**Background**

Line crews and switchgear fitters press copper lugs and through-connectors onto power cable where there is no mains and often no room for a powered press. They need a hand hydraulic crimping tool that one person carries and works with both hands.

**Goals**

- Crimp conductors of 16 to 150 mm². The barrels are 8.5, 10, 12.5, 14.5, 16.5, 19, 21 and 23.5 mm in outside diameter for 16, 25, 35, 50, 70, 95, 120 and 150 mm².
- Press with at least 60 kN.
- Go onto and come off a cable that runs on both ways from the joint.
- Give the same crimp depth whoever does the work. The joint must hold a pull of 60 N per mm² of copper.
- Change from one cable size to another without tools, with few loose pieces to lose.
- Need no more than 350 N at the middle of the moving grip, and no more than 35 pump strokes for the full working travel.
- Release with less than one turn of a gloved hand.

**Constraints**

- Closed, the tool fits a space of 530 x 180 x 80 mm. It weighs no more than 4.5 kg with everything needed for all sizes.
- It works in any position, from -10 to +60 °C, in rain and dirt.
- Service life is 10,000 crimps.
- Volume is 4,000 a year.
- The maker is a hand-tool firm with its own machining, welding, presswork and assembly. Its regular suppliers cover castings, forgings, extrusions, sintered parts, plastics, rubber, springs, heat treatment, coating and standard hydraulic parts.

---

**What sets the sizes**

The hard case is the 150 mm² barrel: 23.5 mm must go in, and at least 60 kN must come out of one hand's effort. That force has to close on itself inside a head that also opens.

**Decisions**

1. **Pressure and bore: 700 bar on 35 mm.** The ram gives 70 N/mm² x 962 mm² = 67.3 kN. At 400 bar, 60 kN needs a 44 mm bore. A 17 mm stroke then sweeps 25.5 cm³ instead of 16.4 cm³, and cylinder, collar and reservoir all grow. The cylinder is 51 mm outside, so the hoop stress at the bore is 70 x (25.5² + 17.5²)/(25.5² − 17.5²) = 195 MPa. Quenched and tempered 42CrMo4 of this size yields at 650 MPa or more, so it carries that.

2. **An 8 mm pump plunger, driven 19.9 mm from the lever's pivot.** At 700 bar it pushes back with 3.52 kN. The middle of the grip is 258.5 mm from the pivot, so the hand gives 3,520 x 19.9/258.5 = 271 N before friction. A 37° lift makes a 12.5 mm stroke and moves the ram 0.65 mm, so 17 mm takes about 26 strokes. A 10 mm plunger needs 377 N even at 60 kN. A 6.5 mm one needs 39 strokes. Both miss the brief.

3. **Indents, not hexagons.** A hexagon die closes properly on one barrel size, so eight sizes mean eight pairs. An indenting punch covers a range. Four punches and one wheel with four nests (16-35, 50-70, 95-120 and 150 mm²) do the work. The wheel stays in the tool, so only the three idle punches are loose. One punch for all won't do: the 150 nose is about 13 mm wide at its tip, and the smallest nest is only 11.5 mm wide where that tip would stop.

4. **A closed head that opens.** A C-shaped head needs no latch, but it bends. With a 25 x 30 mm spine 18 mm off the ram's line, 60 kN gives 60,000 x 33/3,750 + 60,000/750 = 608 MPa. Two arms of about 25 x 10 mm, one each side of the line, see a mean of 120 MPa. So a two-armed yoke is screwed on the cylinder, and a bow closes it through two 9.9 mm pins at 62 mm centres. One pin is the hinge and the other pulls out. The bow then swings 101° and the cable leaves sideways.

5. **The rim, not the axle, carries the crimp.** The wheel has 0.15 mm of radial play in the bow's pocket and 0.4 mm on its axle, so its two far lobes seat first. The bow's rim is 9 mm thick behind them and 6 mm at the middle of the crown. The axle can then be a plain M6 shoulder screw.

6. **The punch sets the depth.** Pads beside its nose land on the wheel, and the lever goes hard. The tips then stand 5, 6, 9 and 9.7 mm off the bottoms of their nests. Whatever force the lug doesn't take bends the punch between its pads, so the nose roots have radii of 1.5 to 3 mm.

7. **Pins sized by bending.** Each pin carries 33.7 kN. Shear is only 33,700/(2 x 77 mm²) = 219 MPa, but bending reaches about 1,180 MPa with the load spread evenly along ears and tongue. The pins are therefore hardened right through to 48 HRC, where they yield at about 1,400 MPa. Their fatigue life is still to be worked out.

8. **A rubber bladder for the oil.** A vented tank draws air when the tool is upside down. A bladder in the tubular handle collapses as oil leaves it. It holds about 40 cm³, against 16.4 cm³ swept, or 18 cm³ if the ram runs on to its own stop.

9. **Release by a screwed cone.** The cone shuts a 2.5 mm drilling, where 700 bar pushes on it with only 344 N. Half a turn lifts it 0.5 mm. The return spring, 141 N at the home position, then sends the oil back.

10. **A relief valve at 700 bar.** Without one, 350 N at the grip would raise 700 x 350/271 = 904 bar with the dies shut, or 1.29 times the rating. I estimate that the head starts to yield locally from 1.25 times, so telling the fitter to stop when the lever goes hard is not enough. A spring therefore holds a 4 mm ball on a 1.5 mm drilling from the cylinder's floor, where 700 bar pushes with 124 N. A hollow M8 screw sets the spring, and a nylon patch on its thread keeps the setting. Oil that passes the ball goes back to the bladder, and the lever sinks without getting harder.

**How each family is made at 4,000 a year**

- *Yoke, bow, punches:* drop forged in 42CrMo4, because this number pays for dies. They need 5° draft, round corners and stock on the fitting faces. Yoke and bow are tempered to 42 HRC, wheel and punches to 50 HRC.
- *Wheel:* turned and milled from 42CrMo4 bar.
- *Body:* turned and drilled from bar. Every drilling can be reached from an end or a side, and the bore ends in a round relief for the grinding wheel.
- *Ram, plunger, head pins, lever pins:* turned, hardened and ground, with reliefs at the shoulders.
- *Release stem:* turned, with only its cone hardened and ground.
- *Gland, bush, stop collar, post, inlet seat, outlet retainer, relief screw, knob, axle screw, filler neck:* from stock bar.
- *Lever:* laser-cut S355 sheet pressed into a channel, with its holes reamed after forming.
- *Handle:* mild steel cup and tube, welded, then powder coated with the thread masked.
- *Bladder:* moulded nitrile rubber. *Grips:* injection-moulded TPE.
- *Springs:* coiled from wire.

**Bought parts**

Balls, O-rings, PTFE backup rings, circlips, dowels, screws, the axle's lock nut, copper washers, the strainer, the latch's ball plunger, crimp rings and the tether.

**Order of assembly**

1. Fit the outlet ball, spring and retainer through the cylinder. From the rear, fit the relief valve's ball, spring and screw, then the inlet spring, ball, seat and strainer.
2. Screw in the release stem, press in its stop pin and fit the knob. With the release shut, feed oil into the cylinder through a test plug, set the relief valve to 700 bar and test the pressure at which it opens.
3. Fit the plunger's seal and bush. Put gland and stop collar on the plunger and screw them in together.
4. Press in the pivot post, ream post and body together and drive the dowel.
5. Push in the ram with its seal and punch detent, add the return spring, screw on the yoke and lock it.
6. Crimp on the bladder, fit its neck, fill with oil, bleed and plug. Screw on the handle and push on its grip.
7. Pin and clip the lever, then push on its grip.
8. Plug in a punch. Build wheel, detent and axle into the bow, and pin the bow to the yoke. Fit the tether.

**Check against the brief**

| Target | Verdict |
|---|---|
| Barrels to 23.5 mm | Met: 26.7 mm between the largest nest and its punch at home |
| 60 kN | Met: 67.3 kN at 700 bar |
| On and off a running cable | Met: bow opens 101°, and the 36 mm between the yoke's arms passes a 23.5 mm barrel |
| Same depth each time | To be tested: the pads fix the depth once they land, but it isn't worked out that 67.3 kN lands them on the heaviest lugs |
| 60 N/mm² pull | To be tested: the flow of the copper is not worked out, so pull tests must prove the depths |
| Size change without tools, few loose pieces | Met: three idle punches |
| 350 N at mid-grip | Not shown yet: 271 N leaves 79 N for friction, which must be worked out and measured |
| 35 strokes | Met: about 26, plus one or two to compress the oil |
| Release under one turn | Met: half a turn |
| 530 x 180 x 80 mm | Met: 477 x 162 x 69 mm with the release open |
| 4.5 kg | Met by estimate: about 3.7 kg, under 4 kg with all punches |
| Any position | Met by the bladder |
| -10 to +60 °C, rain and dirt | To be tested |
| 10,000 crimps | Not shown: fatigue of punch roots and head pins comes first, then a test |

**Weak spots**

These stay open.

- The lightest lug in each range leaves most of the force to the pads. The punch roots then see an estimated 1,000 MPa in tension, so their life is finite and needs a cycling test. If the fatigue sum gives less than 10,000 crimps, the roots need larger radii or the block more depth.
- Pumped with no punch in place, the ram stops on a narrow ring of the yoke: 67,300 N on 74 mm² is about 910 MPa. That stop is for mistakes, not for regular use. Whether the yoke's front wall bears it must be calculated before release; if not, ring and wall must grow.
- A hard drop on the head can shake the punch off its sprung ball. The detent needs a stiffer spring, proved by drop tests, or else a positive lock.

design.py (build123d, millimetres) builds the pieces and their assembly, and ends with product, the parts list, where each made piece names the folder of its shop programs. Part 1 of 2:

FILE: design.py
"""Hand hydraulic indent crimper for lugs of 16 to 150 mm2: 35 mm ram, 700 bar, 67 kN."""
from functools import cache
from math import cos, degrees, pi, radians, sin, sqrt, tan

from build123d import *


# Outlines of round pieces are (diameter, z) or (diameter, z, corner radius); grooves are (diameter, z, width).
# The head is measured from the die wheel's axle: x toward the handles, y toward the lever.
AXIS_HEIGHT, DRAFT, STOCK, PRESSURE = 37, 5, 1, 700  # pressure in bar
POINT = 0.5 / tan(radians(59))  # length of a drill's point for each mm of diameter

# Bow
BOW_FRONT, BOW_SIDE, CROWN_R, SHOULDER_R = 39.5, 40.2, 75, 30  # the rim is thickest where the wheel's far lobes bear
BOW_TOP, RIM_TOP, RAMP = 12.5, 8.5, (7, 21)
BOW_BACK = 14
BOW_T = BOW_TOP + BOW_BACK
PIN_X, PIN_Y, PIN_HOLE = 39, 31, 10
EAR_NOSE, EAR_IN, EAR_FLARE, EAR_RADII = 52.5, 19, 4, (13, 10)
THROAT_X, FORK_X, FORK_W = 10, 25, 10.1
SHUT_X, BOW_SWING = 26.8, 101  # the floor of the latch side's fork stops the bow with the pin holes in line
POCKET_D, POCKET_FLOOR, POCKET_FILLET = 67, -6.6, 3.048
POCKET_FLARE = [(POCKET_D, 3.5), (70, RIM_TOP), (84, BOW_TOP)]
BALL_D, DETENT_R, DETENT_ANGLE, DIMPLE_D, DETENT_HOLE = 3, 7.5, 45, 2.2, 3.2  # wheel detent

# Die wheel; a nest is (direction, bottom from the axle, root radius, flank angle)
WHEEL_D, WHEEL_FLATS, WHEEL_T, WHEEL_HOLE, WHEEL_EDGE = 66.7, 53, 13, 8.8, 0.5  # the hole is wide, so that the rim bears the crimp
WHEEL_HEEL = 3  # the back's chamfer clears the pocket's fillet
NESTS = [(0, 14.5, 5, 25), (180, 14, 9, 5), (270, 11.5, 10.5, 15), (90, 10.3, 12.5, 10)]  # 16-35, 50-70, 95-120, 150 mm2
RELIEFS = [((0, 11.5, 9, 5), 4), ((180, 12.8, 10, 5), 1.5)]  # (outline on the face, depth): the small nests flare at 45 degrees
LABELS = [((12.5, 11), (17.5, 13.7), (23, 15)), ((-12.5, -11), (-17.3, -13.5), (-22.5, -14.5)),
          ((12, -11.5), (15.2, -17), (17, -23)), ((-15.7, 18), (-17, 20.7), (-17.7, 23.5))]
LABEL_W, LABEL_DEPTH = 3.175, 0.5
AXLE_THREAD, AXLE_GRIP, AXLE_KEY, AXLE_KEY_DEPTH = 6, -2 * POCKET_FLOOR, 5, 3.2  # thread and shoulder
AXLE_TIP, AXLE_HOLE = -15.5, 6.1  # through the back wall and a lock nut
AXLE = [(4.8, AXLE_TIP), (AXLE_THREAD, AXLE_TIP + 0.6), (AXLE_THREAD, 0), (8, 0), (8, AXLE_GRIP), (12, AXLE_GRIP), (12, AXLE_GRIP + 5.5), (11, AXLE_GRIP + 6)]
AXLE_RELIEF = (4.7, -1.6, 1.6)

# Yoke
COLLAR_D, COLLAR_FRONT, COLLAR_REAR = 62, 59.5, 96
ARM_IN, ARM_R, ARM_HALF, ARM_TIP, ARM_SWEEP = 18, 12, 6, 29.5, [(66, 40.3), (92, 29.5)]
TONGUE_T, TONGUE_END, GAP_END, GAP_FILLET = 9.9, 57, 59.3, 3.175
TONGUE_NOSE = SHUT_X + 0.2
TETHER_AT, TETHER_ANGLE = (65.5, 36.8), 55
BODY_X, SPRING_SEAT, LOCK_X, LOCK_SEAT = 66, 65, 92, (4.2, 1.5)  # the set screw enters a seat in the body
YOKE_THREAD, FINE_PITCH = 48, 1.5  # M48 x 1.5, timed on both pieces: the yoke is tight with its arms in the lever's plane
YOKE_BORE = [(25.2, COLLAR_FRONT - 1), (25.2, SPRING_SEAT), (35.5, SPRING_SEAT), (35.5, BODY_X), (YOKE_THREAD, BODY_X), (YOKE_THREAD, 87.5),
             (51.2, 87.5), (51.2, COLLAR_REAR - 0.5), (52.2, COLLAR_REAR)]
YOKE_RELIEF = (48.5, BODY_X, 3)

# Head pins, from the face under the head
PIN_D, PIN_HEAD_D = 9.9, 14
PIN_RELIEF = (PIN_D - 0.5, 0, 0.9)
HINGE_PIN = [(PIN_HEAD_D - 1, -2.5), (PIN_HEAD_D, -2), (PIN_HEAD_D, 0), (PIN_D, 0), (PIN_D, BOW_T + 2.5), (PIN_D - 1, BOW_T + 3)]
HINGE_GROOVE = (9.6, BOW_T + 0.2, 1.1)  # for a DIN 471 circlip 10 x 1
LATCH_KNOB, LATCH_PULL = 10, 33
LATCH_PIN = [(PIN_HEAD_D - 1.6, -LATCH_KNOB), (PIN_HEAD_D, 0.8 - LATCH_KNOB), (PIN_HEAD_D, 0), (PIN_D, 0), (PIN_D, BOW_T + 4), (PIN_D - 2, BOW_T + 5)]
CATCH_THREAD, CATCH_L, CATCH_BALL, CATCH_STROKE = 4, 9, 2.5, 0.8  # a ball plunger GN 615 M4 across the latch pin's tip
CATCH_Z, CATCH_NOSE = BOW_T + 1.1, 4.7  # its ball springs out over the upper ear
EYE_T, EYE_REACH, WIRE_D, EYE_TAP = 0.6, 6, 0.8, 6.5

# Punches, from the back face; a nose is (tip, half width at the tip, half width at the root, radius of its hollow, pad's inner end, root radius)
PUNCH_X, PUNCH_BLOCK, PUNCH_PAD, PUNCH_HALF, PUNCH_TOP, PUNCH_LAND, NOSE_HALF = 53.5, 12.5, 15, 17.7, (13, 9), 4.5, 3.5
PANEL, NOSE_HOLLOW, PAD_HALF, PAD_RUNOUT, PUNCH_CORNER = (7.6, 23, 0.4), 1, 5.5, 0.8, 4
# With the pads on the wheel, the tips stand 5, 6, 9 and 9.7 off the bottoms of their nests
NOSES = {"16-35": (22, 3.2, 6.8, 7.938 / 2, 9.5, 1.5), "50-70": (21.5, 4, 6.8, 12.7 / 2, 9.5, 1.5),
         "95-120": (21, 4.3, 6.8, 12.7 / 2, 10, 2), "150": (21.5, 6.3, 9, 15.875 / 2, 14, 3)}  # the pads bend the block, so the roots are well rounded
STEM_D, STEM_L, STEM_GROOVE_Z, STEM_GROOVE_DEPTH = 8.85, 9, 4, 0.6
STEM = [(STEM_D, 0), (STEM_D, STEM_L - 0.5), (STEM_D - 1, STEM_L)]
SPARES = {"50-70": (102, -92.5), "95-120": (154, -93.5), "150": (212, -95)}

# Body, from the cylinder's mouth; its x points to the lever
BODY_D, BODY_SHOULDER, BODY_L, FLAT = 51, 87.5, 108, 24.5
BORE_D, BORE_DEPTH, CUP_THREAD, SPIGOT_D, RECESS_Z = 35, 47, 45, 35, 97
POST_Z, PUMP_Z = 54.5, 74
RELEASE_Z, RETURN_R, RETURN_D, STOP_R = 61, 9, 4.5, 8.5
BODY_FRONT = [(YOKE_THREAD - 2, 0), (YOKE_THREAD, 1), (YOKE_THREAD, 22), (BODY_D - 1, 22), (BODY_D, 22.5)]
BODY_REAR = [(BODY_D, BODY_SHOULDER - 0.3), (BODY_D - 0.6, BODY_SHOULDER), (CUP_THREAD, BODY_SHOULDER), (CUP_THREAD, 98), (CUP_THREAD - 2, 99),
             (SPIGOT_D, 99), (SPIGOT_D, BODY_L - 1.5), (SPIGOT_D - 1.5, BODY_L)]
BODY_GROOVES = [(YOKE_THREAD - 2.3, 19, 3), (CUP_THREAD - 2.3, BODY_SHOULDER, 3), (SPIGOT_D - 2, 101.5, 3)]  # thread reliefs, bladder's bead
FLOOR_R, FLOOR_RELIEF_D = 1.5, BORE_D + 0.4  # a round relief eases the floor's corner and lets the grinding wheel run out
FLOOR_RELIEF = [(BORE_D, BORE_DEPTH - 2.3), (FLOOR_RELIEF_D, BORE_DEPTH - 1.7), (FLOOR_RELIEF_D, BORE_DEPTH, FLOOR_R)]
CYLINDER = [(BORE_D + 2, 0), (BORE_D, 3), *FLOOR_RELIEF]
RECESS = [(29, RECESS_Z), (29, BODY_L - 0.5), (30, BODY_L)]
TOP_FLAT, UNDER_FLAT = (45, 84), (RELEASE_Z - 13, RELEASE_Z + 13)
# Stepped drillings are (diameter, depth), the last with the drill's point
PORT_D, VALVE_BALL = 2.5, 4
VALVE_THREAD, RELEASE_THREAD, GLAND_THREAD = 8, 6, 14  # M8, M6, M14 x 1
OUTLET = [(VALVE_THREAD, 7), (6.8, 9.5), (5, 18.5), (PORT_D, 23)]
INLET = [(VALVE_THREAD, 11.7), (6.8, 13.7), (5, 16.5), (PORT_D, 19)]
PUMP = [(GLAND_THREAD, 9.5), (13, 13.5), (11, 17.6), (9, 35)]
POST_HOLE, DOWEL_HOLE = [(10, 14.5)], 3.98
POST_PIN, POST_PIN_AT, POST_PIN_SEAT = (4, 24), (17.5, -15), 6.35  # a dowel across the post's shank, driven from a spot face
POST_PIN_HOLE = [(DOWEL_HOLE, POST_PIN[1] + 1.5)]
RELEASE = [(11, 7), (RELEASE_THREAD, 16.2), (5, 18.5), (PORT_D, 23)]
STOP_HOLE, STOP_PIN = [(DOWEL_HOLE, 5)], (4, 8)
RELIEF_VALVE, RELIEF_R = [(VALVE_THREAD, 12), (6.8, 34), (1.5, RECESS_Z - BORE_DEPTH + 1)], 10.3  # from the recess through the cylinder's floor

# Ram, from its nose
ROD_D, RAM_D, RAM_L, FLANGE_Z = 25, 34.92, 54.5, 44  # flange and length
RAM_BACK, RAM_FORWARD = BODY_X + BORE_DEPTH - PUNCH_X - RAM_L, PUNCH_X - PUNCH_PAD - WHEEL_FLATS / 2
STEP_D, STEP_Z = 27, SPRING_SEAT - PUNCH_X + RAM_FORWARD + 1.5  # with no die in its way this step lands on the yoke, before the spring is solid
RAM_HEEL, RAM_ROOT = 1.3, 0.5  # the chamfer that clears the floor's relief, and the seal groove's root radius
RAM = [(ROD_D - 1, 0), (ROD_D, 0.5), (ROD_D, STEP_Z), (STEP_D, STEP_Z), (STEP_D, FLANGE_Z), (RAM_D, FLANGE_Z), (RAM_D, RAM_L - RAM_HEEL), (RAM_D - 2 * RAM_HEEL, RAM_L)]
RAM_RELIEF = (ROD_D - 0.5, STEP_Z - 2, 2)
RAM_GROOVE, RAM_DISH, RAM_SOCKET = (29, 46.5, 6.2), (24, 1), [(9, 11)]  # for an O-ring 29 x 3.5 and its backup ring
RAM_DETENT = [(4, 4.5), (3.3, 7.8), (2.8, 9)]  # the last step keeps the ball in
BACKUP_T = 1.5

# Springs: wire, outside diameter, active coils, free length, fitted length
RETURN_SPRING = (3, 33.5, 3, 52.5, PUNCH_X + FLANGE_Z - SPRING_SEAT)
VALVE_SPRING = (0.25, 3.25, 8, 6.6, 6)
RELIEF_SPRING = (1.4, 6.2, 12, 25.5, 21.2)  # its 124 N holds the relief valve shut up to 700 bar
DETENT_SPRING = (0.4, 3, 2.5, 4.2, 3)
WHEEL_SPRING = (0.5, 3, 6, 8.6, 6.5)

# Valve pieces
RETAINER = [(6.8, 0.3), (VALVE_THREAD, 0.9), (VALVE_THREAD, 6), (6.4, 6.8), (6.4, OUTLET[1][1])]
RETAINER_KEY, RETAINER_KEY_DEPTH = 4, 3
RELIEF_SCREW = [(6.8, -8), (VALVE_THREAD, -7.4), (VALVE_THREAD, -0.6), (6.8, 0)]
SEAT_HEX, SEAT_HEAD, WASHER_T, STRAINER = 11.112, 5, 1, (7, 1)
SEAT_CAGE = (4.6, 3)  # keeps the ball over its seat
SEAT_RELIEF, STRAINER_POCKET = (6.4, -2.7, 2), [(6.91, STRAINER[1]), (5.5, STRAINER[1] + 2)]
RELEASE_PITCH, RELEASE_TURN, RELEASE_GROOVE = 1, 180, (7.8, 14.5, 2.65)  # for an O-ring 7.5 x 2
RELEASE_STEM = [(1, -0.75), (3.5, 0.5), (3.5, 4), (4.8, 4), (RELEASE_THREAD, 4.6), (RELEASE_THREAD, 13.4), (10.3, 13.4), (10.9, 13.7), (10.9, 18.4),
                (5.95, 18.4), (5.95, 30), (5, 30.5)]  # from the seat's edge
RELEASE_RELIEF = (4.7, 11.8, 1.6)
KNOB_D, KNOB_T, KNOB_HOLE, KNOB_GAP, KNOB_SCREW_Z, KNOB_SLOT = 24, 12, 6, 0.5, 7.5, (4.763, 3.5)
KNOB = [(KNOB_D - 1.6, 0), (KNOB_D, 0.8), (KNOB_D, KNOB_T - 0.8), (KNOB_D - 1.6, KNOB_T)]

# Pump and lever; heights are from the tool's axis
PIVOT_Y, DRIVE_Y, GLAND_TOP, GLAND_HEX, GLAND_HEX_T = 48.8, 44.8, 32.5, 15.875, 4
BAR_W, BAR_T, NECK_W, NECK_TOP = 15.875, 12.7, 11, 33
POST_SHANK = [(9.5, -13), (10.03, -12), (10.03, 0)]  # pressed into the body and pinned
POST_RELIEF = (9.5, -1.3, 1.3)
PLUNGER_D, PLUNGER_L, PLUNGER_HEAD, PUMP_D = 7.96, 41.5, 20, 8
PLUNGER_ROD = [(PLUNGER_D - 1, -PLUNGER_L), (PLUNGER_D, 1 - PLUNGER_L), (PLUNGER_D, 0)]
PLUNGER_RELIEF, PLUNGER_SLOT, PLUNGER_SLOT_W = (7.4, -2, 2), (-2.4, 0.9), 7.1
BUSH_D, BUSH_T, BUSH_LIP, GLAND_LIP, GLAND_ROOM = 12.9, 6, 3, 3.5, 10  # the stop collar travels between the two lips
GLAND_L = GLAND_TOP - FLAT + PUMP[1][1] - BUSH_T
GLAND = [(12.7, 0), (GLAND_THREAD, 0.65), (GLAND_THREAD, GLAND_L - GLAND_HEX_T)]
GLAND_RELIEF = (12.7, GLAND_L - GLAND_HEX_T - 2, 2)
SHEET, LEVER_GAP, LEVER_BEND, LEVER_TILT, LEVER_LIFT, LEVER_HOLE, LOBE_R = 2.28, 13.2, 4.5, 4, 37, 7, 8.6
LEVER_W, LEVER_END = LEVER_GAP + 2 * SHEET, 311
LEVER_BACK = [(-LOBE_R, 16), (81, 16, 70), (162, 40, 80), (LEVER_END, 40)]  # from the pivot
LEVER_EDGE = [(LEVER_END, 19.5), (160, 19.5, 90), (78, -3.3, 90), (20, -7.5), (0, -7.5)]
LEVER_DRIVE = Vector(PUMP_Z - POST_Z, DRIVE_Y - PIVOT_Y).rotate(Axis.Z, -LEVER_TILT)
PUMP_STROKE = LEVER_DRIVE.rotate(Axis.Z, LEVER_TILT + LEVER_LIFT).Y + PIVOT_Y - DRIVE_Y
# A solid horseshoe collar in a groove of the plunger ends the lever's lift on the gland's lip; the gland's bore keeps it in the groove
STOP_T, STOP_SLOT = 2, 6.9
STOP_COLLAR = [(9.2, 0), (9.8, 0.3), (9.8, STOP_T - 0.3), (9.2, STOP_T)]
STOP_Z = -GLAND_LIP - PUMP_STROKE - STOP_T
STOP_GROOVE = (6.8, STOP_Z - 0.15, STOP_T + 0.15)
POST_TOP = PIVOT_Y + 6.7
LEVER_PIN = [(9, -2), (10, -1.5), (10, 0), (6.95, 0), (6.95, 20.1), (6.15, 20.5)]
LEVER_GROOVE = (6.7, 18.2, 0.9)  # for a DIN 471 circlip 7 x 0.8
LEVER_RELIEF = (6.6, 0, 0.9)

# Fixed handle and reservoir, from the cup's mouth
CUP_X, TUBE_D, TUBE_WALL, TUBE_Z, TUBE_L = BODY_X + BODY_SHOULDER, 23.812, 2, 28.5, 250
CUP = [(49.4, 0), (50, 0.3), (50, 30.5, 10), (28.5, 30.5), (28.5, 36.5), (27.5, 37)]
CUP_BORE = [(CUP_THREAD + 1, 0), (CUP_THREAD, 0.5), (CUP_THREAD, 14), (41, 14), (41, 24), (37, 26.5), (22, 26.5), (19.5, 27.7), (19.5, TUBE_Z)]  # it clears the bladder and leads it in
CUP_SOCKET = [(24, TUBE_Z), (24, CUP[-1][1])]
CUP_RELIEF = (45.5, 11, 3)
BLADDER_END = 230
BLADDER = [(38.4, 13.5), (38.4, 20.5), (37.6, 25, 3), (19, 26.2, 1), (17.6, BLADDER_END - 14), (13, BLADDER_END - 9), (13, BLADDER_END)]
BLADDER_BORE = [(34.8, 13.5), (34.8, 14), (33, 14.6), (33, 16.4), (34.8, 17), (34.6, 23.6, 1.5), (16.2, 24.8, 2.5), (14.8, BLADDER_END - 15), (8, BLADDER_END - 10), (8, BLADDER_END)]
BLADDER_RING = (37.8, 39.4, 14, 6)  # as crimped: it seals the bladder on the spigot with the handle off
FILLER = [(7, -9), (9, -6), (9, 0)]  # the barb of the filler neck
FILLER_HEX, FILLER_HEAD, FILLER_BORE = 11.112, 10, [(6, 9.5), (5, 20)]  # M6 for the filler plug
FILLER_GROOVE, FERRULE = (8.3, -4, 4), (12.3, 13.3, -3.8, 3.5)  # the ferrule as crimped over the groove

# Grips, from the mouth
GRIP_X, LEVER_GRIP, GRIP_L, GRIP_DEPTH = 322, (201, 29), 115, 110
GRIP_FLANGES, GRIP_NECKS, FLANGE_T = (41, 38), (29.5, 28.5), 4
RIBS, RIB_START, RIB_PITCH, RIB_HEIGHT, GRIP_BELLY = 11, 14, 8, 1.1, 1.8
GRIP_SQUEEZE, GRIP_DRAFT, GRIP_VENT = 0.1, 0.5, 3

UPRIGHT = (Align.CENTER, Align.CENTER, Align.MIN)
ALONG_X = Plane.YZ.location


def outline(points):
    """A face through (x, y) or (x, y, corner radius)."""
    with BuildSketch() as sketch:
        with BuildLine():
            Polyline(*[p[:2] for p in points], close=True)
        make_face()
        for x, y, radius in (p for p in points if len(p) == 3):
            fillet(sketch.vertices().sort_by_distance((x, y, 0))[0], radius)
    return sketch.sketch


def spun(points):
    """The solid that an outline sweeps about z."""
    half = [(0, points[0][1]), *[(d / 2, *rest) for d, *rest in points if d], (0, points[-1][1])]
    with BuildPart() as part:
        with BuildSketch(Plane.XZ):
            add(outline(half))
        revolve(axis=Axis.Z)
    return part.part


def ring(inner, outer, z, width):
    with BuildPart() as part:
        with BuildSketch(Plane.XY.offset(z)):
            Circle(outer / 2)
            Circle(inner / 2, mode=Mode.SUBTRACT)
        extrude(amount=width)
    return part.part


def groove(d, z, width):
    return ring(d, d + 12, z, width)


def drilling(steps, at, way):
    """A stepped hole that starts at a point and ends in the drill's point."""
    tops = [-2] + [depth for _, depth in steps]
    points = [p for (d, depth), top in zip(steps, tops) for p in ((d, top), (d, depth))]
    return Plane(at, z_dir=way) * spun(points + [(0, steps[-1][1] + POINT * steps[-1][0])])


def hexagon(flats, z, height):
    with BuildPart() as part:
        with BuildSketch(Plane.XY.offset(z)):
            RegularPolygon(flats / 2, 6, major_radius=False)
        extrude(amount=height)
    return part.part


def crown(flats, z, height):
    """The turned outline of a hexagon head with a 30 degree chamfer."""
    return [(1.2 * flats, z), (1.2 * flats, z + height - 0.12 * flats * tan(radians(30))), (0.96 * flats, z + height)]


def drafted(sketch, height):
    """A forged plate that tapers both ways from the parting."""
    with BuildPart() as part:
        extrude(sketch, amount=height, dir=(0, 0, 1), taper=DRAFT)
        mirror(about=Plane.XY)
    return part.part


def sunk(ball, hole):
    """From the rim of a hole to the centre of a ball that sits on it."""
    return sqrt(ball ** 2 - hole ** 2) / 2


DETENT_CUP, WHEEL_CUP = (sunk(BALL_D, outer - 2 * wire) for wire, outer, *_ in (DETENT_SPRING, WHEEL_SPRING))
VALVE_CUP = sunk(VALVE_BALL, VALVE_SPRING[1] - 2 * VALVE_SPRING[0])
DETENT_AT = (DETENT_R * cos(radians(DETENT_ANGLE)), DETENT_R * sin(radians(DETENT_ANGLE)))
WHEEL_BALL_Z = POCKET_FLOOR - DIMPLE_D / 2 + BALL_D / sqrt(2)
DETENT_TOP = WHEEL_BALL_Z + WHEEL_CUP + WHEEL_SPRING[4]
PUNCH_BALL_R = STEM_D / 2 - STEM_GROOVE_DEPTH + BALL_D / 2
OUTLET_BALL_Z = BORE_DEPTH + OUTLET[2][1] - sunk(VALVE_BALL, PORT_D)
INLET_BALL_Z = RECESS_Z - INLET[2][1] + VALVE_SPRING[4] + VALVE_CUP
RELIEF_BALL_Z = RECESS_Z - RELIEF_VALVE[1][1] + sunk(VALVE_BALL, RELIEF_VALVE[2][0])
RELIEF_SPRING_Z = RELIEF_BALL_Z + sunk(VALVE_BALL, RELIEF_SPRING[1] - 2 * RELIEF_SPRING[0])
SEAT_L = RECESS_Z + WASHER_T - INLET_BALL_Z - sunk(VALVE_BALL, PORT_D) + SEAT_CAGE[1]
SEAT = [(6.4, -SEAT_L), (VALVE_THREAD, 0.8 - SEAT_L), (VALVE_THREAD, 0)]


@cache
def bow_pocket():
    """The hollow that the upper forging die sinks."""
    (d0, z0), (d1, z1), (d2, z2) = POCKET_FLARE
    floor = POCKET_FLOOR + STOCK
    return spun([(d0 - (d1 - d0) * (z0 - floor) / (z1 - z0), floor, 3), (d1, z1, 2), (2 * d2 - d1, 2 * z2 - z1)])

@cache
def bow_forging():
    high = BOW_TOP + STOCK
    side = [(x, BOW_SIDE + x * tan(radians(EAR_FLARE)), *radius) for x, *radius in ((-BOW_FRONT - 5,), (EAR_NOSE, EAR_RADII[0]))]
    with BuildSketch() as plan:
        add(outline([(x, -y, *radius) for x, y, *radius in side] + side[::-1]))
        with Locations((CROWN_R - BOW_FRONT, 0)):
            Circle(CROWN_R, mode=Mode.INTERSECT)
        fillet([v for v in plan.vertices() if v.X < 0 and abs(v.Y) > 1], SHOULDER_R)
        with Locations((THROAT_X, 0)):
            SlotOverall(4 * EAR_NOSE, 2 * EAR_IN, align=(Align.MIN, Align.CENTER), mode=Mode.SUBTRACT)
        fillet([v for v in plan.vertices().group_by(Axis.X)[-1] if abs(v.Y) < EAR_IN + 0.5], EAR_RADII[1])
    with BuildPart() as part:
        add(drafted(plan.sketch, BOW_BACK + STOCK))
        with BuildSketch(Plane.XZ):
            add(outline([(-50, RIM_TOP), (RAMP[0], RIM_TOP, 15), (RAMP[1] + 3, high, 8), (60, high), (60, 20), (-50, 20)]))
        extrude(amount=60, both=True, mode=Mode.SUBTRACT)
        fillet(part.edges().group_by(Axis.Z)[0], 4)
        tops = [f for f in part.faces() if f.normal_at().Z > 0.8]
        fillet([e for f in tops for e in f.edges() if sum(e in g.edges() for g in tops) == 1], 1.5)
        add(bow_pocket(), mode=Mode.SUBTRACT)
    return part.part


def make_bow():
    with BuildPart() as part:
        add(bow_forging())
        with Locations((0, 0, -BOW_BACK)):
            Box(200, 200, BOW_T, align=UPRIGHT, mode=Mode.INTERSECT)
        add(spun([(POCKET_D, POCKET_FLOOR, POCKET_FILLET), (POCKET_D, BOW_TOP)]), mode=Mode.SUBTRACT)
        with Locations((FORK_X, -PIN_Y, 0), (SHUT_X, PIN_Y, 0)):
            Box(50, 50, FORK_W, align=(Align.MIN, Align.CENTER, Align.CENTER), mode=Mode.SUBTRACT)
        with Locations((PIN_X, PIN_Y), (PIN_X, -PIN_Y)):
            Hole(PIN_HOLE / 2)
        Hole(AXLE_HOLE / 2)
        with Locations((0, 0, POCKET_FLOOR - DIMPLE_D / 2)), PolarLocations(DETENT_R, 4, DETENT_ANGLE):
            Cone(0, DIMPLE_D, DIMPLE_D, align=UPRIGHT, mode=Mode.SUBTRACT)
    return part.part


def nest(direction, bottom, radius, flank):
    """A round-bottomed vee that opens past the wheel's rim."""
    apex = bottom + radius - radius / sin(radians(flank))
    half = (WHEEL_D / 2 + 8 - apex) * tan(radians(flank))
    return outline([(apex, 0, radius), (WHEEL_D / 2 + 8, -half), (WHEEL_D / 2 + 8, half)]).rotate(Axis.Z, direction)


def label(points):
    return Edge.make_three_point_arc(*points)


def make_die_wheel():
    with BuildPart() as part:
        Cylinder(WHEEL_D / 2, WHEEL_T)
        chamfer(part.edges().group_by(Axis.Z)[-1], WHEEL_EDGE)
        chamfer(part.edges().group_by(Axis.Z)[0], WHEEL_HEEL)
        Box(WHEEL_FLATS, WHEEL_FLATS, WHEEL_T, mode=Mode.INTERSECT)
        for sizes in NESTS:
            extrude(nest(*sizes), amount=WHEEL_T, both=True, mode=Mode.SUBTRACT)
        for sizes, depth in RELIEFS:
            flare = extrude(Pos(0, 0, WHEEL_T / 2) * nest(*sizes), amount=depth, dir=(0, 0, -1), taper=45, mode=Mode.SUBTRACT)
            mirror(flare, about=Plane.XY, mode=Mode.SUBTRACT)
        with BuildSketch(Plane.XY.offset(WHEEL_T / 2)):
            for points in LABELS:
                SlotArc(label(points), LABEL_W)
        extrude(amount=LABEL_DEPTH, both=True, mode=Mode.SUBTRACT)
        Hole(WHEEL_HOLE / 2)
        with Locations((*DETENT_AT, DETENT_TOP)):
            Cylinder(DETENT_HOLE / 2, WHEEL_T, align=(Align.CENTER, Align.CENTER, Align.MAX), mode=Mode.SUBTRACT)
    return part.part


def key_socket(flats, depth):
    """A broached hexagon socket from z = 0 down, with room for the chips."""
    return hexagon(flats, -depth, depth).fuse(drilling([(flats + 0.1, depth + 0.5)], (0, 0, 0), (0, 0, -1)))


def make_axle_screw():
    with BuildPart() as part:
        add(spun(AXLE))
        add(groove(*AXLE_RELIEF), mode=Mode.SUBTRACT)
        with Locations((0, 0, AXLE[-1][1])):
            add(key_socket(AXLE_KEY, AXLE_KEY_DEPTH), mode=Mode.SUBTRACT)
    return part.part


@cache
def yoke_forging():
    lean, rear = COLLAR_D * tan(radians(DRAFT)), COLLAR_REAR + 4
    with BuildSketch() as plan:
        with BuildLine():
            eye = CenterArc((TONGUE_NOSE - STOCK + ARM_R, PIN_Y), ARM_R, 195, -105)
            sweep_ = ThreePointArc(eye @ 1, *ARM_SWEEP)
            Polyline(sweep_ @ 1, (ARM_SWEEP[1][0], ARM_IN - 1.5 * STOCK), (ARM_TIP, ARM_IN - 1.5 * STOCK), eye @ 0)
        make_face()
        fillet(plan.vertices().sort_by_distance((ARM_TIP, ARM_IN, 0))[0], 2.5)
    with BuildPart() as arm:
        add(drafted(plan.sketch, ARM_HALF))
        fillet(arm.edges().group_by(Axis.Z)[0] + arm.edges().group_by(Axis.Z)[-1], 1.5)
    with BuildPart() as part:
        with BuildSketch(Plane.XZ):
            add(outline([(COLLAR_FRONT, 0), (COLLAR_FRONT + lean, -COLLAR_D), (rear - lean, -COLLAR_D), (rear, 0), (rear - lean, COLLAR_D), (COLLAR_FRONT + lean, COLLAR_D)]))
        extrude(amount=COLLAR_D, both=True)
        Cylinder(COLLAR_D / 2, 2 * rear + 2, rotation=(0, 90, 0), mode=Mode.INTERSECT)
        rims = part.edges().filter_by(GeomType.ELLIPSE)
        fillet([e for e in rims if e.center().X < BODY_X], 4)
        add([arm.part, mirror(arm.part, about=Plane.XZ, mode=Mode.PRIVATE)])
        collar = [f for f in part.faces() if f.bounding_box().size.Z > 2 * ARM_HALF + 1]
        fillet([e for f in collar for e in f.edges() if sum(e in g.edges() for g in collar) == 1 and e.bounding_box().size.Z < ARM_HALF and 1 < abs(e.center().Z) < ARM_HALF + 0.1], 3)
    return part.part


def make_yoke():
    with BuildPart() as part:
        add(yoke_forging())
        add(ALONG_X * spun([(120, 0), (120, COLLAR_REAR - 30), (COLLAR_D - 2, COLLAR_REAR)]), mode=Mode.INTERSECT)
        add(ALONG_X * spun(YOKE_BORE), mode=Mode.SUBTRACT)
        add(ALONG_X * ring(40, *YOKE_RELIEF), mode=Mode.SUBTRACT)
        with Locations((0, 0, TONGUE_T / 2 + 2), (0, 0, -TONGUE_T / 2 - 2)):
            Box(2 * TONGUE_END, 100, 4, mode=Mode.SUBTRACT)
        Box(2 * TONGUE_NOSE, 100, 2 * ARM_HALF, mode=Mode.SUBTRACT)
        with BuildSketch():
            RectangleRounded(2 * GAP_END, 2 * ARM_IN, GAP_FILLET)
        extrude(amount=2 * ARM_HALF, both=True, mode=Mode.SUBTRACT)
        with Locations((PIN_X, PIN_Y), (PIN_X, -PIN_Y)):
            Hole(PIN_HOLE / 2)
        add(drilling([(3, EYE_TAP), (2.5, EYE_TAP + 1.5)], (*TETHER_AT, ARM_HALF), (0, 0, -1)), mode=Mode.SUBTRACT)
        add(drilling([(4, 8)], (LOCK_X, 0, -COLLAR_D / 2), (0, 0, 1)), mode=Mode.SUBTRACT)
    return part.part


def grooved(points, *grooves):
    with BuildPart() as part:
        add(spun(points))
        add([groove(*g) for g in grooves], mode=Mode.SUBTRACT)
    return part.part


def make_hinge_pin():
    return grooved(HINGE_PIN, HINGE_GROOVE, PIN_RELIEF)


def make_lever_pin():
    return grooved(LEVER_PIN, LEVER_GROOVE, LEVER_RELIEF)


def make_latch_pin():
    with BuildPart() as part:
        add(grooved(LATCH_PIN, PIN_RELIEF))
        with Locations(Plane.XZ), Locations((0, CATCH_Z)):
            Hole(CATCH_THREAD / 2)
        add(drilling([(3, EYE_TAP), (2.5, EYE_TAP + 1)], (0, 0, -LATCH_KNOB), (0, 0, 1)), mode=Mode.SUBTRACT)
    return part.part


@cache
def punch_forging(size):
    tip, narrow, wide, _, pad, blend = NOSES[size]
    half, (top_y, top_z), front = PUNCH_HALF + STOCK, PUNCH_TOP, -PUNCH_BLOCK
    corner = PUNCH_CORNER + STOCK
    side = [(front, half), (-corner, half), (2, half - corner - 2)]
    with BuildPart() as bevels:
        with BuildSketch(Plane.YZ):
            slope = [(2 * PUNCH_HALF - top_y, 2 * PUNCH_LAND - top_z), (top_y, top_z)]
            add(outline([*slope, (-top_y, top_z), (-slope[0][0], slope[0][1])]))
            mirror(about=Plane.XZ)
        extrude(amount=2 * PUNCH_BLOCK, both=True)
    with BuildPart() as block:
        add(drafted(outline([(x, -y) for x, y in side] + side[::-1]), top_z))
        add(bevels.part, mode=Mode.INTERSECT)
        fillet([e for e in block.edges() if e.bounding_box().min.Z > 1 or e.bounding_box().max.Z < -1], 0.8)
    root, face = front + 2, -PUNCH_PAD - 1.3 * STOCK
    flare = 2 * (wide - narrow) / (tip - PUNCH_BLOCK)
    with BuildPart() as nose:
        add(drafted(outline([(root, wide + flare), (-tip - 1.3 * STOCK, narrow, 1.2), (-tip - 1.3 * STOCK, -narrow, 1.2), (root, -wide - flare)]), NOSE_HALF))
        fillet(nose.edges().group_by(Axis.Z)[0] + nose.edges().group_by(Axis.Z)[-1], 0.7)
    with BuildPart() as stop:
        add(drafted(outline([(root, pad - 1), (root, half - 0.2), (face, half - 0.2), (face, pad)]), PAD_HALF))
        add(bevels.part, mode=Mode.INTERSECT)
    with BuildPart() as part:
        add([block.part, nose.part])
        fillet(new_edges(block.part, nose.part, combined=part.part), blend)
        add([stop.part, mirror(stop.part, about=Plane.XZ, mode=Mode.PRIVATE)])
        feet = part.edges(Select.NEW).filter_by(GeomType.LINE).filter_by_position(Axis.Y, -PUNCH_HALF, PUNCH_HALF)
        fillet(feet, blend / 2)
        stub = STEM_D + 2 * STOCK
        add(ALONG_X * spun([(stub + 6, 0), (stub + 5, 1.2), (stub, 2, 2), (stub, STEM_L + STOCK, 1.5), (0, STEM_L + 2 * STOCK)]))
        for side in (1, -1):
            with BuildSketch(Plane((0.4 - PUNCH_BLOCK / 2, 0, side * top_z), (1, 0, 0), (0, 0, side))):
                RectangleRounded(*PANEL[:2], 1)
            extrude(amount=-PANEL[2], taper=30, mode=Mode.SUBTRACT)
    return part.part


def make_punch(size):
    tip, _, _, radius, pad, _ = NOSES[size]
    with BuildPart() as part:
        add(punch_forging(size))
        Box(tip, 2 * PUNCH_HALF, 30, align=(Align.MAX, Align.CENTER, Align.CENTER), mode=Mode.INTERSECT)
        with Locations(*[(-PUNCH_PAD - 1, side * (pad - PAD_RUNOUT + 5), 0) for side in (1, -1)]):
            Box(2, 10, 30, mode=Mode.SUBTRACT)
        with Locations((NOSE_HOLLOW - tip - radius, 0, 0)):
            Hole(radius)
        add(ALONG_X * spun(STEM))
        with Locations((STEM_GROOVE_Z, 0, 0)):
            Torus(PUNCH_BALL_R, BALL_D / 2, rotation=(0, 90, 0), mode=Mode.SUBTRACT)
    return part.part


def make_body():
    with BuildPart() as part:
        add(grooved(BODY_FRONT + BODY_REAR, *BODY_GROOVES))
        add([spun(CYLINDER), spun(RECESS)], mode=Mode.SUBTRACT)
        with Locations((FLAT + 2, 0, TOP_FLAT[0])):
            Box(4, 30, TOP_FLAT[1] - TOP_FLAT[0], align=UPRIGHT, mode=Mode.SUBTRACT)
        with Locations((0, -FLAT - 2, UNDER_FLAT[0])):
            Box(30, 4, UNDER_FLAT[1] - UNDER_FLAT[0], align=UPRIGHT, mode=Mode.SUBTRACT)
        for hole in ((OUTLET, (0, 0, BORE_DEPTH), (0, 0, 1)), (INLET, (0, 0, RECESS_Z), (0, 0, -1)),
                     (PUMP, (FLAT, 0, PUMP_Z), (-1, 0, 0)), (POST_HOLE, (FLAT, 0, POST_Z), (-1, 0, 0)),
                     (RELEASE, (0, -FLAT, RELEASE_Z), (0, 1, 0)), (STOP_HOLE, (0, -FLAT, RELEASE_Z + STOP_R), (0, 1, 0)),
                     (RELIEF_VALVE, (0, RELIEF_R, RECESS_Z), (0, 0, -1)),
                     ([(RETURN_D, RECESS_Z - RELEASE_Z - 2)], (0, -RETURN_R, RECESS_Z), (0, 0, -1)), (POST_PIN_HOLE, (*POST_PIN_AT, POST_Z), (0, 1, 0))):
            add(drilling(*hole), mode=Mode.SUBTRACT)
        for d, floor in ((POST_PIN_SEAT, (*POST_PIN_AT, POST_Z)), (LOCK_SEAT[0], (0, LOCK_SEAT[1] - BODY_D / 2, LOCK_X - BODY_X))):
            with Locations(Plane(floor, z_dir=(0, -1, 0))):
                Cylinder(d / 2, 10, align=UPRIGHT, mode=Mode.SUBTRACT)
    return part.part


def make_ram():
    with BuildPart() as part:
        add(grooved(RAM, RAM_GROOVE, RAM_RELIEF))
        fillet([e for e in part.edges().filter_by(GeomType.CIRCLE) if abs(2 * e.radius - RAM_GROOVE[0]) < 0.01], RAM_ROOT)
        add(spun([(RAM_DISH[0], RAM_L - RAM_DISH[1]), (RAM_DISH[0], RAM_L)]), mode=Mode.SUBTRACT)
        add(drilling(RAM_SOCKET, (0, 0, 0), (0, 0, 1)), mode=Mode.SUBTRACT)
        Cone(RAM_SOCKET[0][0] / 2 + 0.5, 1, RAM_SOCKET[0][0] / 2 - 0.5, align=UPRIGHT, mode=Mode.SUBTRACT)
        add(drilling(RAM_DETENT, (0, -ROD_D / 2, STEM_GROOVE_Z), (0, 1, 0)), mode=Mode.SUBTRACT)
    return part.part


def make_outlet_retainer():
    with BuildPart() as part:
        add(spun(RETAINER))
        Hole(PORT_D / 2)
        add(Pos(0, 0, RETAINER[0][1]) * Rot(180, 0, 0) * key_socket(RETAINER_KEY, RETAINER_KEY_DEPTH), mode=Mode.SUBTRACT)
    return part.part


def make_relief_screw():
    with BuildPart() as part:
        add(spun(RELIEF_SCREW))
        Hole(PORT_D / 2)
        add(key_socket(RETAINER_KEY, RETAINER_KEY_DEPTH), mode=Mode.SUBTRACT)
    return part.part


def make_inlet_seat():
    with BuildPart() as part:
        add(grooved(SEAT + crown(SEAT_HEX, 0, SEAT_HEAD), SEAT_RELIEF))
        add(hexagon(SEAT_HEX, -SEAT_L, 30), mode=Mode.INTERSECT)
        with Locations((0, 0, SEAT_HEAD)):
            for d, depth in STRAINER_POCKET:
                CounterBoreHole(PORT_D / 2, d / 2, depth)
        with Locations((0, 0, -SEAT_L)):
            Cylinder(SEAT_CAGE[0] / 2, SEAT_CAGE[1], align=UPRIGHT, mode=Mode.SUBTRACT)
    return part.part


def make_release_stem():
    return grooved(RELEASE_STEM, RELEASE_RELIEF, RELEASE_GROOVE)


def knob_slot():
    """The path of the stop pin in the knob; it runs on past the shut position, so that a worn seat still shuts."""
    return Edge.make_circle(STOP_R, start_angle=degrees((KNOB_SLOT[0] - STOP_PIN[0]) / 2 / STOP_R) - RELEASE_TURN, end_angle=70)


def make_release_knob():
    with BuildPart() as part:
        add(spun(KNOB))
        Hole(KNOB_HOLE / 2)
        with BuildSketch():
            SlotArc(knob_slot(), KNOB_SLOT[0])
        extrude(amount=KNOB_SLOT[1], mode=Mode.SUBTRACT)
        add(drilling([(4, KNOB_D / 2 - 1)], (0, KNOB_D / 2, KNOB_SCREW_Z), (0, -1, 0)), mode=Mode.SUBTRACT)
    return part.part

def make_gland():
    with BuildPart() as part:
        add(grooved(GLAND + crown(GLAND_HEX, GLAND_L - GLAND_HEX_T, GLAND_HEX_T), GLAND_RELIEF))
        add(hexagon(GLAND_HEX, 0, GLAND_L), mode=Mode.INTERSECT)
        Hole(PUMP_D / 2)
        Cylinder(GLAND_ROOM / 2, GLAND_L - GLAND_LIP, align=UPRIGHT, mode=Mode.SUBTRACT)
    return part.part

def make_guide_bush():
    with BuildPart() as part:
        Cylinder(BUSH_D / 2, BUSH_T, align=UPRIGHT)
        with Locations((0, 0, BUSH_T)):
            CounterBoreHole(PUMP_D / 2, GLAND_ROOM / 2, BUSH_T - BUSH_LIP)
    return part.part


def make_stop_collar():
    with BuildPart() as part:
        add(spun(STOP_COLLAR))
        Hole(STOP_SLOT / 2)
        Box(GLAND_ROOM, STOP_SLOT, STOP_T, align=(Align.MIN, Align.CENTER, Align.MIN), mode=Mode.SUBTRACT)
    return part.part


def make_plunger():
    with BuildPart() as part:
        add(grooved(PLUNGER_ROD, PLUNGER_RELIEF, STOP_GROOVE))
        Box(BAR_W, BAR_T, PLUNGER_HEAD, align=UPRIGHT)
        with BuildSketch(Plane.XZ):
            with Locations((sum(PLUNGER_SLOT) / 2, DRIVE_Y - GLAND_TOP)):
                SlotCenterToCenter(PLUNGER_SLOT[1] - PLUNGER_SLOT[0], PLUNGER_SLOT_W)
        extrude(amount=BAR_T, both=True, mode=Mode.SUBTRACT)
    return part.part


def make_pivot_post():
    with BuildPart() as part:
        Box(BAR_W, BAR_T, POST_TOP - FLAT, align=UPRIGHT)
        with Locations((NECK_W / 2 + 2, 0, 0), (-NECK_W / 2 - 2, 0, 0)):
            Box(4, BAR_T, NECK_TOP - FLAT, align=UPRIGHT, mode=Mode.SUBTRACT)
        add(grooved(POST_SHANK, POST_RELIEF))
        with Locations(Plane.XZ), Locations((0, PIVOT_Y - FLAT)):
            Hole(LEVER_HOLE / 2)
        with Locations(Plane.XZ), Locations((0, POST_PIN_AT[0] - FLAT)):
            Hole(DOWEL_HOLE / 2)
    return part.part


@cache
def lever_form(inset):
    """The channel's outside (inset 0) or inside (one sheet), run on past its ends and edges."""
    with BuildPart() as part:
        with BuildSketch():
            add(outline([(-40, LEVER_BACK[0][1]), *LEVER_BACK[1:-1], (LEVER_END + 30, LEVER_BACK[-1][1]), (LEVER_END + 30, -40), (-40, -40)]))
            if inset:
                offset(amount=-inset)
        extrude(amount=LEVER_W / 2 - inset, both=True)
        back = [e for e in part.edges() if abs(e.center().Z) > 1 and e.bounding_box().min.Y > 0]
        fillet(back, LEVER_BEND + SHEET - inset)
    return part.part


def make_lever():
    with BuildPart() as part:
        with BuildSketch() as side:
            add(outline([(-LOBE_R, 0), (-LOBE_R, 50), (LEVER_END, 50), *LEVER_EDGE]))
            with Locations((0, 0), LEVER_DRIVE):
                Circle(LOBE_R)
            for x, radius in ((LEVER_DRIVE.X + LOBE_R, 14), (LEVER_DRIVE.X - LOBE_R, 4), (5, 4)):
                fillet(side.vertices().sort_by_distance((x, LEVER_EDGE[-1][1], 0))[0], radius)
        extrude(amount=LEVER_W, both=True)
        add(lever_form(0), mode=Mode.INTERSECT)
        add(lever_form(SHEET), mode=Mode.SUBTRACT)
        with Locations((0, 0), LEVER_DRIVE):
            Hole(LEVER_HOLE / 2)
    return part.part


def make_cup():
    with BuildPart() as part:
        add(spun(CUP))
        add([spun(CUP_BORE + CUP_SOCKET), ring(40, *CUP_RELIEF)], mode=Mode.SUBTRACT)
    return part.part


def make_handle_tube():
    return ring(TUBE_D - 2 * TUBE_WALL, TUBE_D, 0, TUBE_L)


def make_bladder():
    with BuildPart() as part:
        add(spun(BLADDER))
        add(spun(BLADDER_BORE), mode=Mode.SUBTRACT)
    return part.part


def make_filler_neck():
    with BuildPart() as part:
        add(grooved(FILLER + crown(FILLER_HEX, 0, FILLER_HEAD), FILLER_GROOVE))
        add(hexagon(FILLER_HEX, FILLER[0][1], 30), mode=Mode.INTERSECT)
        add(drilling(FILLER_BORE, (0, 0, FILLER_HEAD), (0, 0, -1)), mode=Mode.SUBTRACT)
    return part.part


@cache
def grip_skin():
    """Two flanges, two plain necks and a barrel of round ribs."""
    (front, rear), (neck0, neck1), end = [d / 2 for d in GRIP_FLANGES], [d / 2 for d in GRIP_NECKS], RIB_START + RIBS * RIB_PITCH
    valleys = [(neck0 + (neck1 - neck0) * k / RIBS + GRIP_BELLY / 2 * sin(radians(180 * k / RIBS)), RIB_START + k * RIB_PITCH) for k in range(RIBS + 1)]
    with BuildPart() as part:
        with BuildSketch(Plane.XZ):
            add(outline([(0, 0), (neck0 - 1, 0), (front, 0.3, 1.6), (front, FLANGE_T, 1.6), (neck0, FLANGE_T + 0.4, 1.5), *valleys,
                         (neck1, GRIP_L - FLANGE_T - 0.6, 1.5), (rear, GRIP_L - FLANGE_T - 0.2, 1.6), (rear, GRIP_L - 0.5, 1.6), (neck1 / 2, GRIP_L), (0, GRIP_L)]))
            for low, high in zip(valleys, valleys[1:]):
                with BuildLine():
                    SagittaArc(high, low, RIB_HEIGHT)
                    Polyline(low, (0, low[1]), (0, high[1]), high)
                make_face()
        revolve(axis=Axis.Z)
    return part.part


def grip_core(section):
    with BuildPart() as part:
        extrude(section, amount=GRIP_DEPTH, dir=(0, 0, 1), taper=GRIP_DRAFT)
        Cylinder(GRIP_VENT / 2, GRIP_L + 2, align=UPRIGHT)
    return part.part


def tube_core():
    with BuildSketch() as section:
        Circle(TUBE_D / 2 - GRIP_SQUEEZE)
    return grip_core(section.sketch)


def channel_core():
    half, bend = LEVER_W / 2 - GRIP_SQUEEZE, LEVER_BEND + SHEET
    back, edge = LEVER_BACK[-1][1] - LEVER_GRIP[1] - GRIP_SQUEEZE, LEVER_EDGE[0][1] - LEVER_GRIP[1] + GRIP_SQUEEZE
    return grip_core(outline([(edge, -half, 1.2), (back, -half, bend), (back, half, bend), (edge, half, 1.2)]))


def make_fixed_grip():
    with BuildPart() as part:
        add(grip_skin())
        add(tube_core(), mode=Mode.SUBTRACT)
    return part.part


def make_lever_grip():
    with BuildPart() as part:
        add(grip_skin())
        add(channel_core(), mode=Mode.SUBTRACT)
    return part.part


def make_spring(wire, outer, coils, free, fitted):
    return ring(outer - 2 * wire, outer, 0, fitted)


# Bought parts
def make_ball(d):
    with BuildPart() as part:
        Sphere(d / 2)
    return part.part


def make_o_ring(bore, cord):
    with BuildPart() as part:
        Torus((bore + cord) / 2, cord / 2)
    return part.part


def make_circlip(d, thickness, band, lug):
    """DIN 471, as it sits in a groove of diameter d; its lugs point along x."""
    with BuildPart() as part:
        with BuildSketch():
            with Locations((-band / 4, 0)):
                Circle(d / 2 + 0.75 * band)
            with PolarLocations(d / 2 + lug / 2, 2, -22, 88):
                RectangleRounded(lug + 0.4, 0.85 * lug, lug / 3)
                Circle(lug / 5, mode=Mode.SUBTRACT)
            Circle(d / 2, mode=Mode.SUBTRACT)
            Rectangle(d + lug, d / 8, align=(Align.MIN, Align.CENTER), mode=Mode.SUBTRACT)
        extrude(amount=thickness)
    return part.part


def make_catch():
    """The ball plunger's threaded body, from its nose."""
    with BuildPart() as part:
        add(spun([(CATCH_THREAD, -CATCH_L), (CATCH_THREAD, -0.5), (CATCH_THREAD - 1, 0)]))
        Cylinder(CATCH_BALL / 2, CATCH_BALL + 0.1, align=(Align.CENTER, Align.CENTER, Align.MAX), mode=Mode.SUBTRACT)
        with Locations((0, 0, -CATCH_L)):
            Box(0.6, CATCH_THREAD, 1.4, align=UPRIGHT, mode=Mode.SUBTRACT)
    return part.part


def make_dowel(d, length):
    return spun([(0.8 * d, 0), (d, 0.1 * d), (d, length - 0.1 * d), (0.8 * d, length)])


def make_lock_nut():
    with BuildPart() as part:
        add(spun([(10, 0), (11.6, 0.62), (11.6, 4.58), (10, 5.2), (9.4, 5.2), (9.4, 6.3), (8, 7)]))
        add(hexagon(10, 0, 7), mode=Mode.INTERSECT)
        Hole(AXLE_THREAD / 2)
    return part.part


def make_cap_screw(d, length, head, key):
    with BuildPart() as part:
        add(spun([(0.8 * d, -length), (d, 0.1 * d - length), (d, 0), (head, 0), (head, 0.9 * d), (0.9 * head, d)]))
        add(hexagon(key, 0.45 * d, d), mode=Mode.SUBTRACT)
    return part.part


def make_set_screw(length):
    with BuildPart() as part:
        add(spun([(3.1, -length), (4, 0.48 - length), (4, 0)]))
        add(hexagon(2, -1.5, 2), mode=Mode.SUBTRACT)
    return part.part


def make_tether_eye():
    with BuildPart() as part:
        with BuildSketch():
            Circle(3.9)
            Rectangle(EYE_REACH, 3.6, align=(Align.MIN, Align.CENTER))
            Circle(1.6, mode=Mode.SUBTRACT)
        extrude(amount=EYE_T)
        with Locations((EYE_REACH, 0, 1.1)):
            Cylinder(1.1, 4.6, rotation=(90, 0, 0))
            Cylinder(WIRE_D / 2, 4.6, rotation=(90, 0, 0), mode=Mode.SUBTRACT)
    return part.part


def make_strainer():
    with BuildPart() as part:
        Cylinder(STRAINER[0] / 2, STRAINER[1], align=UPRIGHT)
        with HexLocations(0.85, 3, 3):
            Hole(0.7)
        add(ring(STRAINER[0] - 1, STRAINER[0], 0, STRAINER[1]))
    return part.part


# Places
HEAD = Pos(0, 0, AXIS_HEIGHT)
BODY = HEAD * Pos(BODY_X, 0, 0) * ALONG_X
RAM_AT = HEAD * Pos(PUNCH_X, 0, 0) * ALONG_X
HANDLE = HEAD * Pos(CUP_X, 0, 0) * ALONG_X
POST_AT, PUMP_AT = (HEAD * Pos(BODY_X + z, 0, 0) * Rot(-90, 0, 0) for z in (POST_Z, PUMP_Z))
RELEASE_AT = HEAD * Pos(BODY_X + RELEASE_Z, 0, 0) * Rot(180, 0, 0)
DETENT = HEAD * Pos(PUNCH_X + STEM_GROOVE_Z, 0, 0) * Rot(180, 0, 0)
PIVOT, DRIVE = HEAD * Pos(BODY_X + POST_Z, PIVOT_Y, 0), HEAD * Pos(BODY_X + PUMP_Z, DRIVE_Y, 0)
LEVER = PIVOT * Rot(0, 0, LEVER_TILT)
HINGE, LATCH = (HEAD * Pos(PIN_X, y, -BOW_BACK) for y in (-PIN_Y, PIN_Y))
CATCH = LATCH * Pos(0, -CATCH_NOSE, CATCH_Z) * Rot(90, 0, 0)
YOKE_EYE = HEAD * Pos(*TETHER_AT, ARM_HALF) * Rot(0, 0, TETHER_ANGLE)
PIN_EYE = LATCH * Pos(0, 0, -LATCH_KNOB) * Rot(180, 0, 0) * Rot(0, 0, 100)
SEAT_R, KNOB_R = FLAT - RELEASE[2][1], FLAT + KNOB_GAP
SEAL_TOP = FLAT - PUMP[1][1] - BACKUP_T


def up(z):
    return Pos(0, 0, z)


def spot(place, x=0, y=0, z=0):
    return [round(v, 3) for v in (place * Pos(x, y, z)).position]


if __name__ == "__main__":
    lever_pin, lever_clip, eye, eye_screw = make_lever_pin(), make_circlip(LEVER_GROOVE[0], 0.8, 1.4, 3.1), make_tether_eye(), make_cap_screw(3, 6, 5.5, 2.5)
    valve_ball, valve_spring, detent_ball = make_ball(VALVE_BALL), make_spring(*VALVE_SPRING), make_ball(BALL_D)
    small_ring = make_o_ring(7.5, 2)
    lying = {size: Pos(x, y, PUNCH_TOP[1]) for size, (x, y) in SPARES.items()}
    assembly = Compound(children=[
        BODY * make_body(),  # Body-1
        HEAD * make_yoke(),  # Yoke-1
        HEAD * Pos(LOCK_X, 0, LOCK_SEAT[1] - BODY_D / 2 - 6) * Rot(180, 0, 0) * make_set_screw(6),  # Yoke set screw-1
        HEAD * make_bow(),  # Bow-1
        HEAD * make_die_wheel(),  # Die wheel-1
        HEAD * up(POCKET_FLOOR) * make_axle_screw(),  # Axle screw-1
        HEAD * up(-BOW_BACK) * Rot(180, 0, 0) * make_lock_nut(),  # Axle nut-1
        HEAD * Pos(*DETENT_AT, WHEEL_BALL_Z) * detent_ball,  # Detent ball-1
        HEAD * Pos(*DETENT_AT, WHEEL_BALL_Z + WHEEL_CUP) * make_spring(*WHEEL_SPRING),  # Wheel spring-1
        HINGE * make_hinge_pin(),  # Hinge pin-1
        HINGE * up(HINGE_GROOVE[1] + 0.05) * Rot(0, 0, 195) * make_circlip(HINGE_GROOVE[0], 1, 1.8, 3.3),  # Hinge circlip-1
        LATCH * make_latch_pin(),  # Latch pin-1
        CATCH * make_catch(),  # Latch catch, thread lock-1
        CATCH * up(CATCH_STROKE - CATCH_BALL / 2) * make_ball(CATCH_BALL),  # Latch catch ball-1
        *[place * eye for place in (YOKE_EYE, PIN_EYE)],  # Tether eye
        *[place * up(EYE_T) * eye_screw for place in (YOKE_EYE, PIN_EYE)],  # Tether screw
        HEAD * Pos(PUNCH_X, 0, 0) * make_punch("16-35"),  # Punch 16 to 35-1
        lying["50-70"] * make_punch("50-70"),  # Punch 50 to 70-1
        lying["95-120"] * make_punch("95-120"),  # Punch 95 to 120-1
        lying["150"] * make_punch("150"),  # Punch 150-1
        RAM_AT * make_ram(),  # Ram-1
        RAM_AT * up(RAM_GROOVE[1] + RAM_ROOT) * ring(RAM_GROOVE[0], BORE_D - 0.1, 0, BACKUP_T),  # Ram backup ring-1
        RAM_AT * up(RAM_GROOVE[1] + BACKUP_T + 2.35) * make_o_ring(29, 3.5),  # Ram O-ring-1
        DETENT * up(PUNCH_BALL_R) * detent_ball,  # Detent ball-2
        DETENT * up(PUNCH_BALL_R + DETENT_CUP) * make_spring(*DETENT_SPRING),  # Detent spring-1
        DETENT * up(PUNCH_BALL_R + DETENT_CUP + DETENT_SPRING[4] + 3) * make_set_screw(3),  # Detent screw, thread lock-1
        HEAD * Pos(SPRING_SEAT, 0, 0) * ALONG_X * make_spring(*RETURN_SPRING),  # Return spring-1
        BODY * up(OUTLET_BALL_Z) * valve_ball,  # Check ball-1
        BODY * up(OUTLET_BALL_Z - VALVE_CUP - VALVE_SPRING[4]) * valve_spring,  # Check spring-1
        BODY * up(BORE_DEPTH) * make_outlet_retainer(),  # Outlet retainer-1
        BODY * up(INLET_BALL_Z) * valve_ball,  # Check ball-2
        BODY * up(RECESS_Z - INLET[2][1]) * valve_spring,  # Check spring-2
        BODY * Pos(0, RELIEF_R, RELIEF_BALL_Z) * valve_ball,  # Check ball-3
        BODY * Pos(0, RELIEF_R, RELIEF_SPRING_Z) * make_spring(*RELIEF_SPRING),  # Relief spring-1
        BODY * Pos(0, RELIEF_R, RELIEF_SPRING_Z + RELIEF_SPRING[4] - RELIEF_SCREW[0][1]) * make_relief_screw(),  # Relief screw, thread lock-1
        BODY * up(RECESS_Z) * ring(8.2, 11.4, 0, WASHER_T),  # Sealing washer-1
        BODY * up(RECESS_Z + WASHER_T) * make_inlet_seat(),  # Inlet seat-1
        BODY * up(RECESS_Z + WASHER_T + SEAT_HEAD - STRAINER[1]) * make_strainer(),  # Strainer-1
        RELEASE_AT * up(SEAT_R) * make_release_stem(),  # Release stem-1
        RELEASE_AT * up(SEAT_R + RELEASE_GROOVE[1] + RELEASE_GROOVE[2] / 2) * small_ring,  # Small O-ring-1
        RELEASE_AT * up(KNOB_R) * make_release_knob(),  # Release knob-1
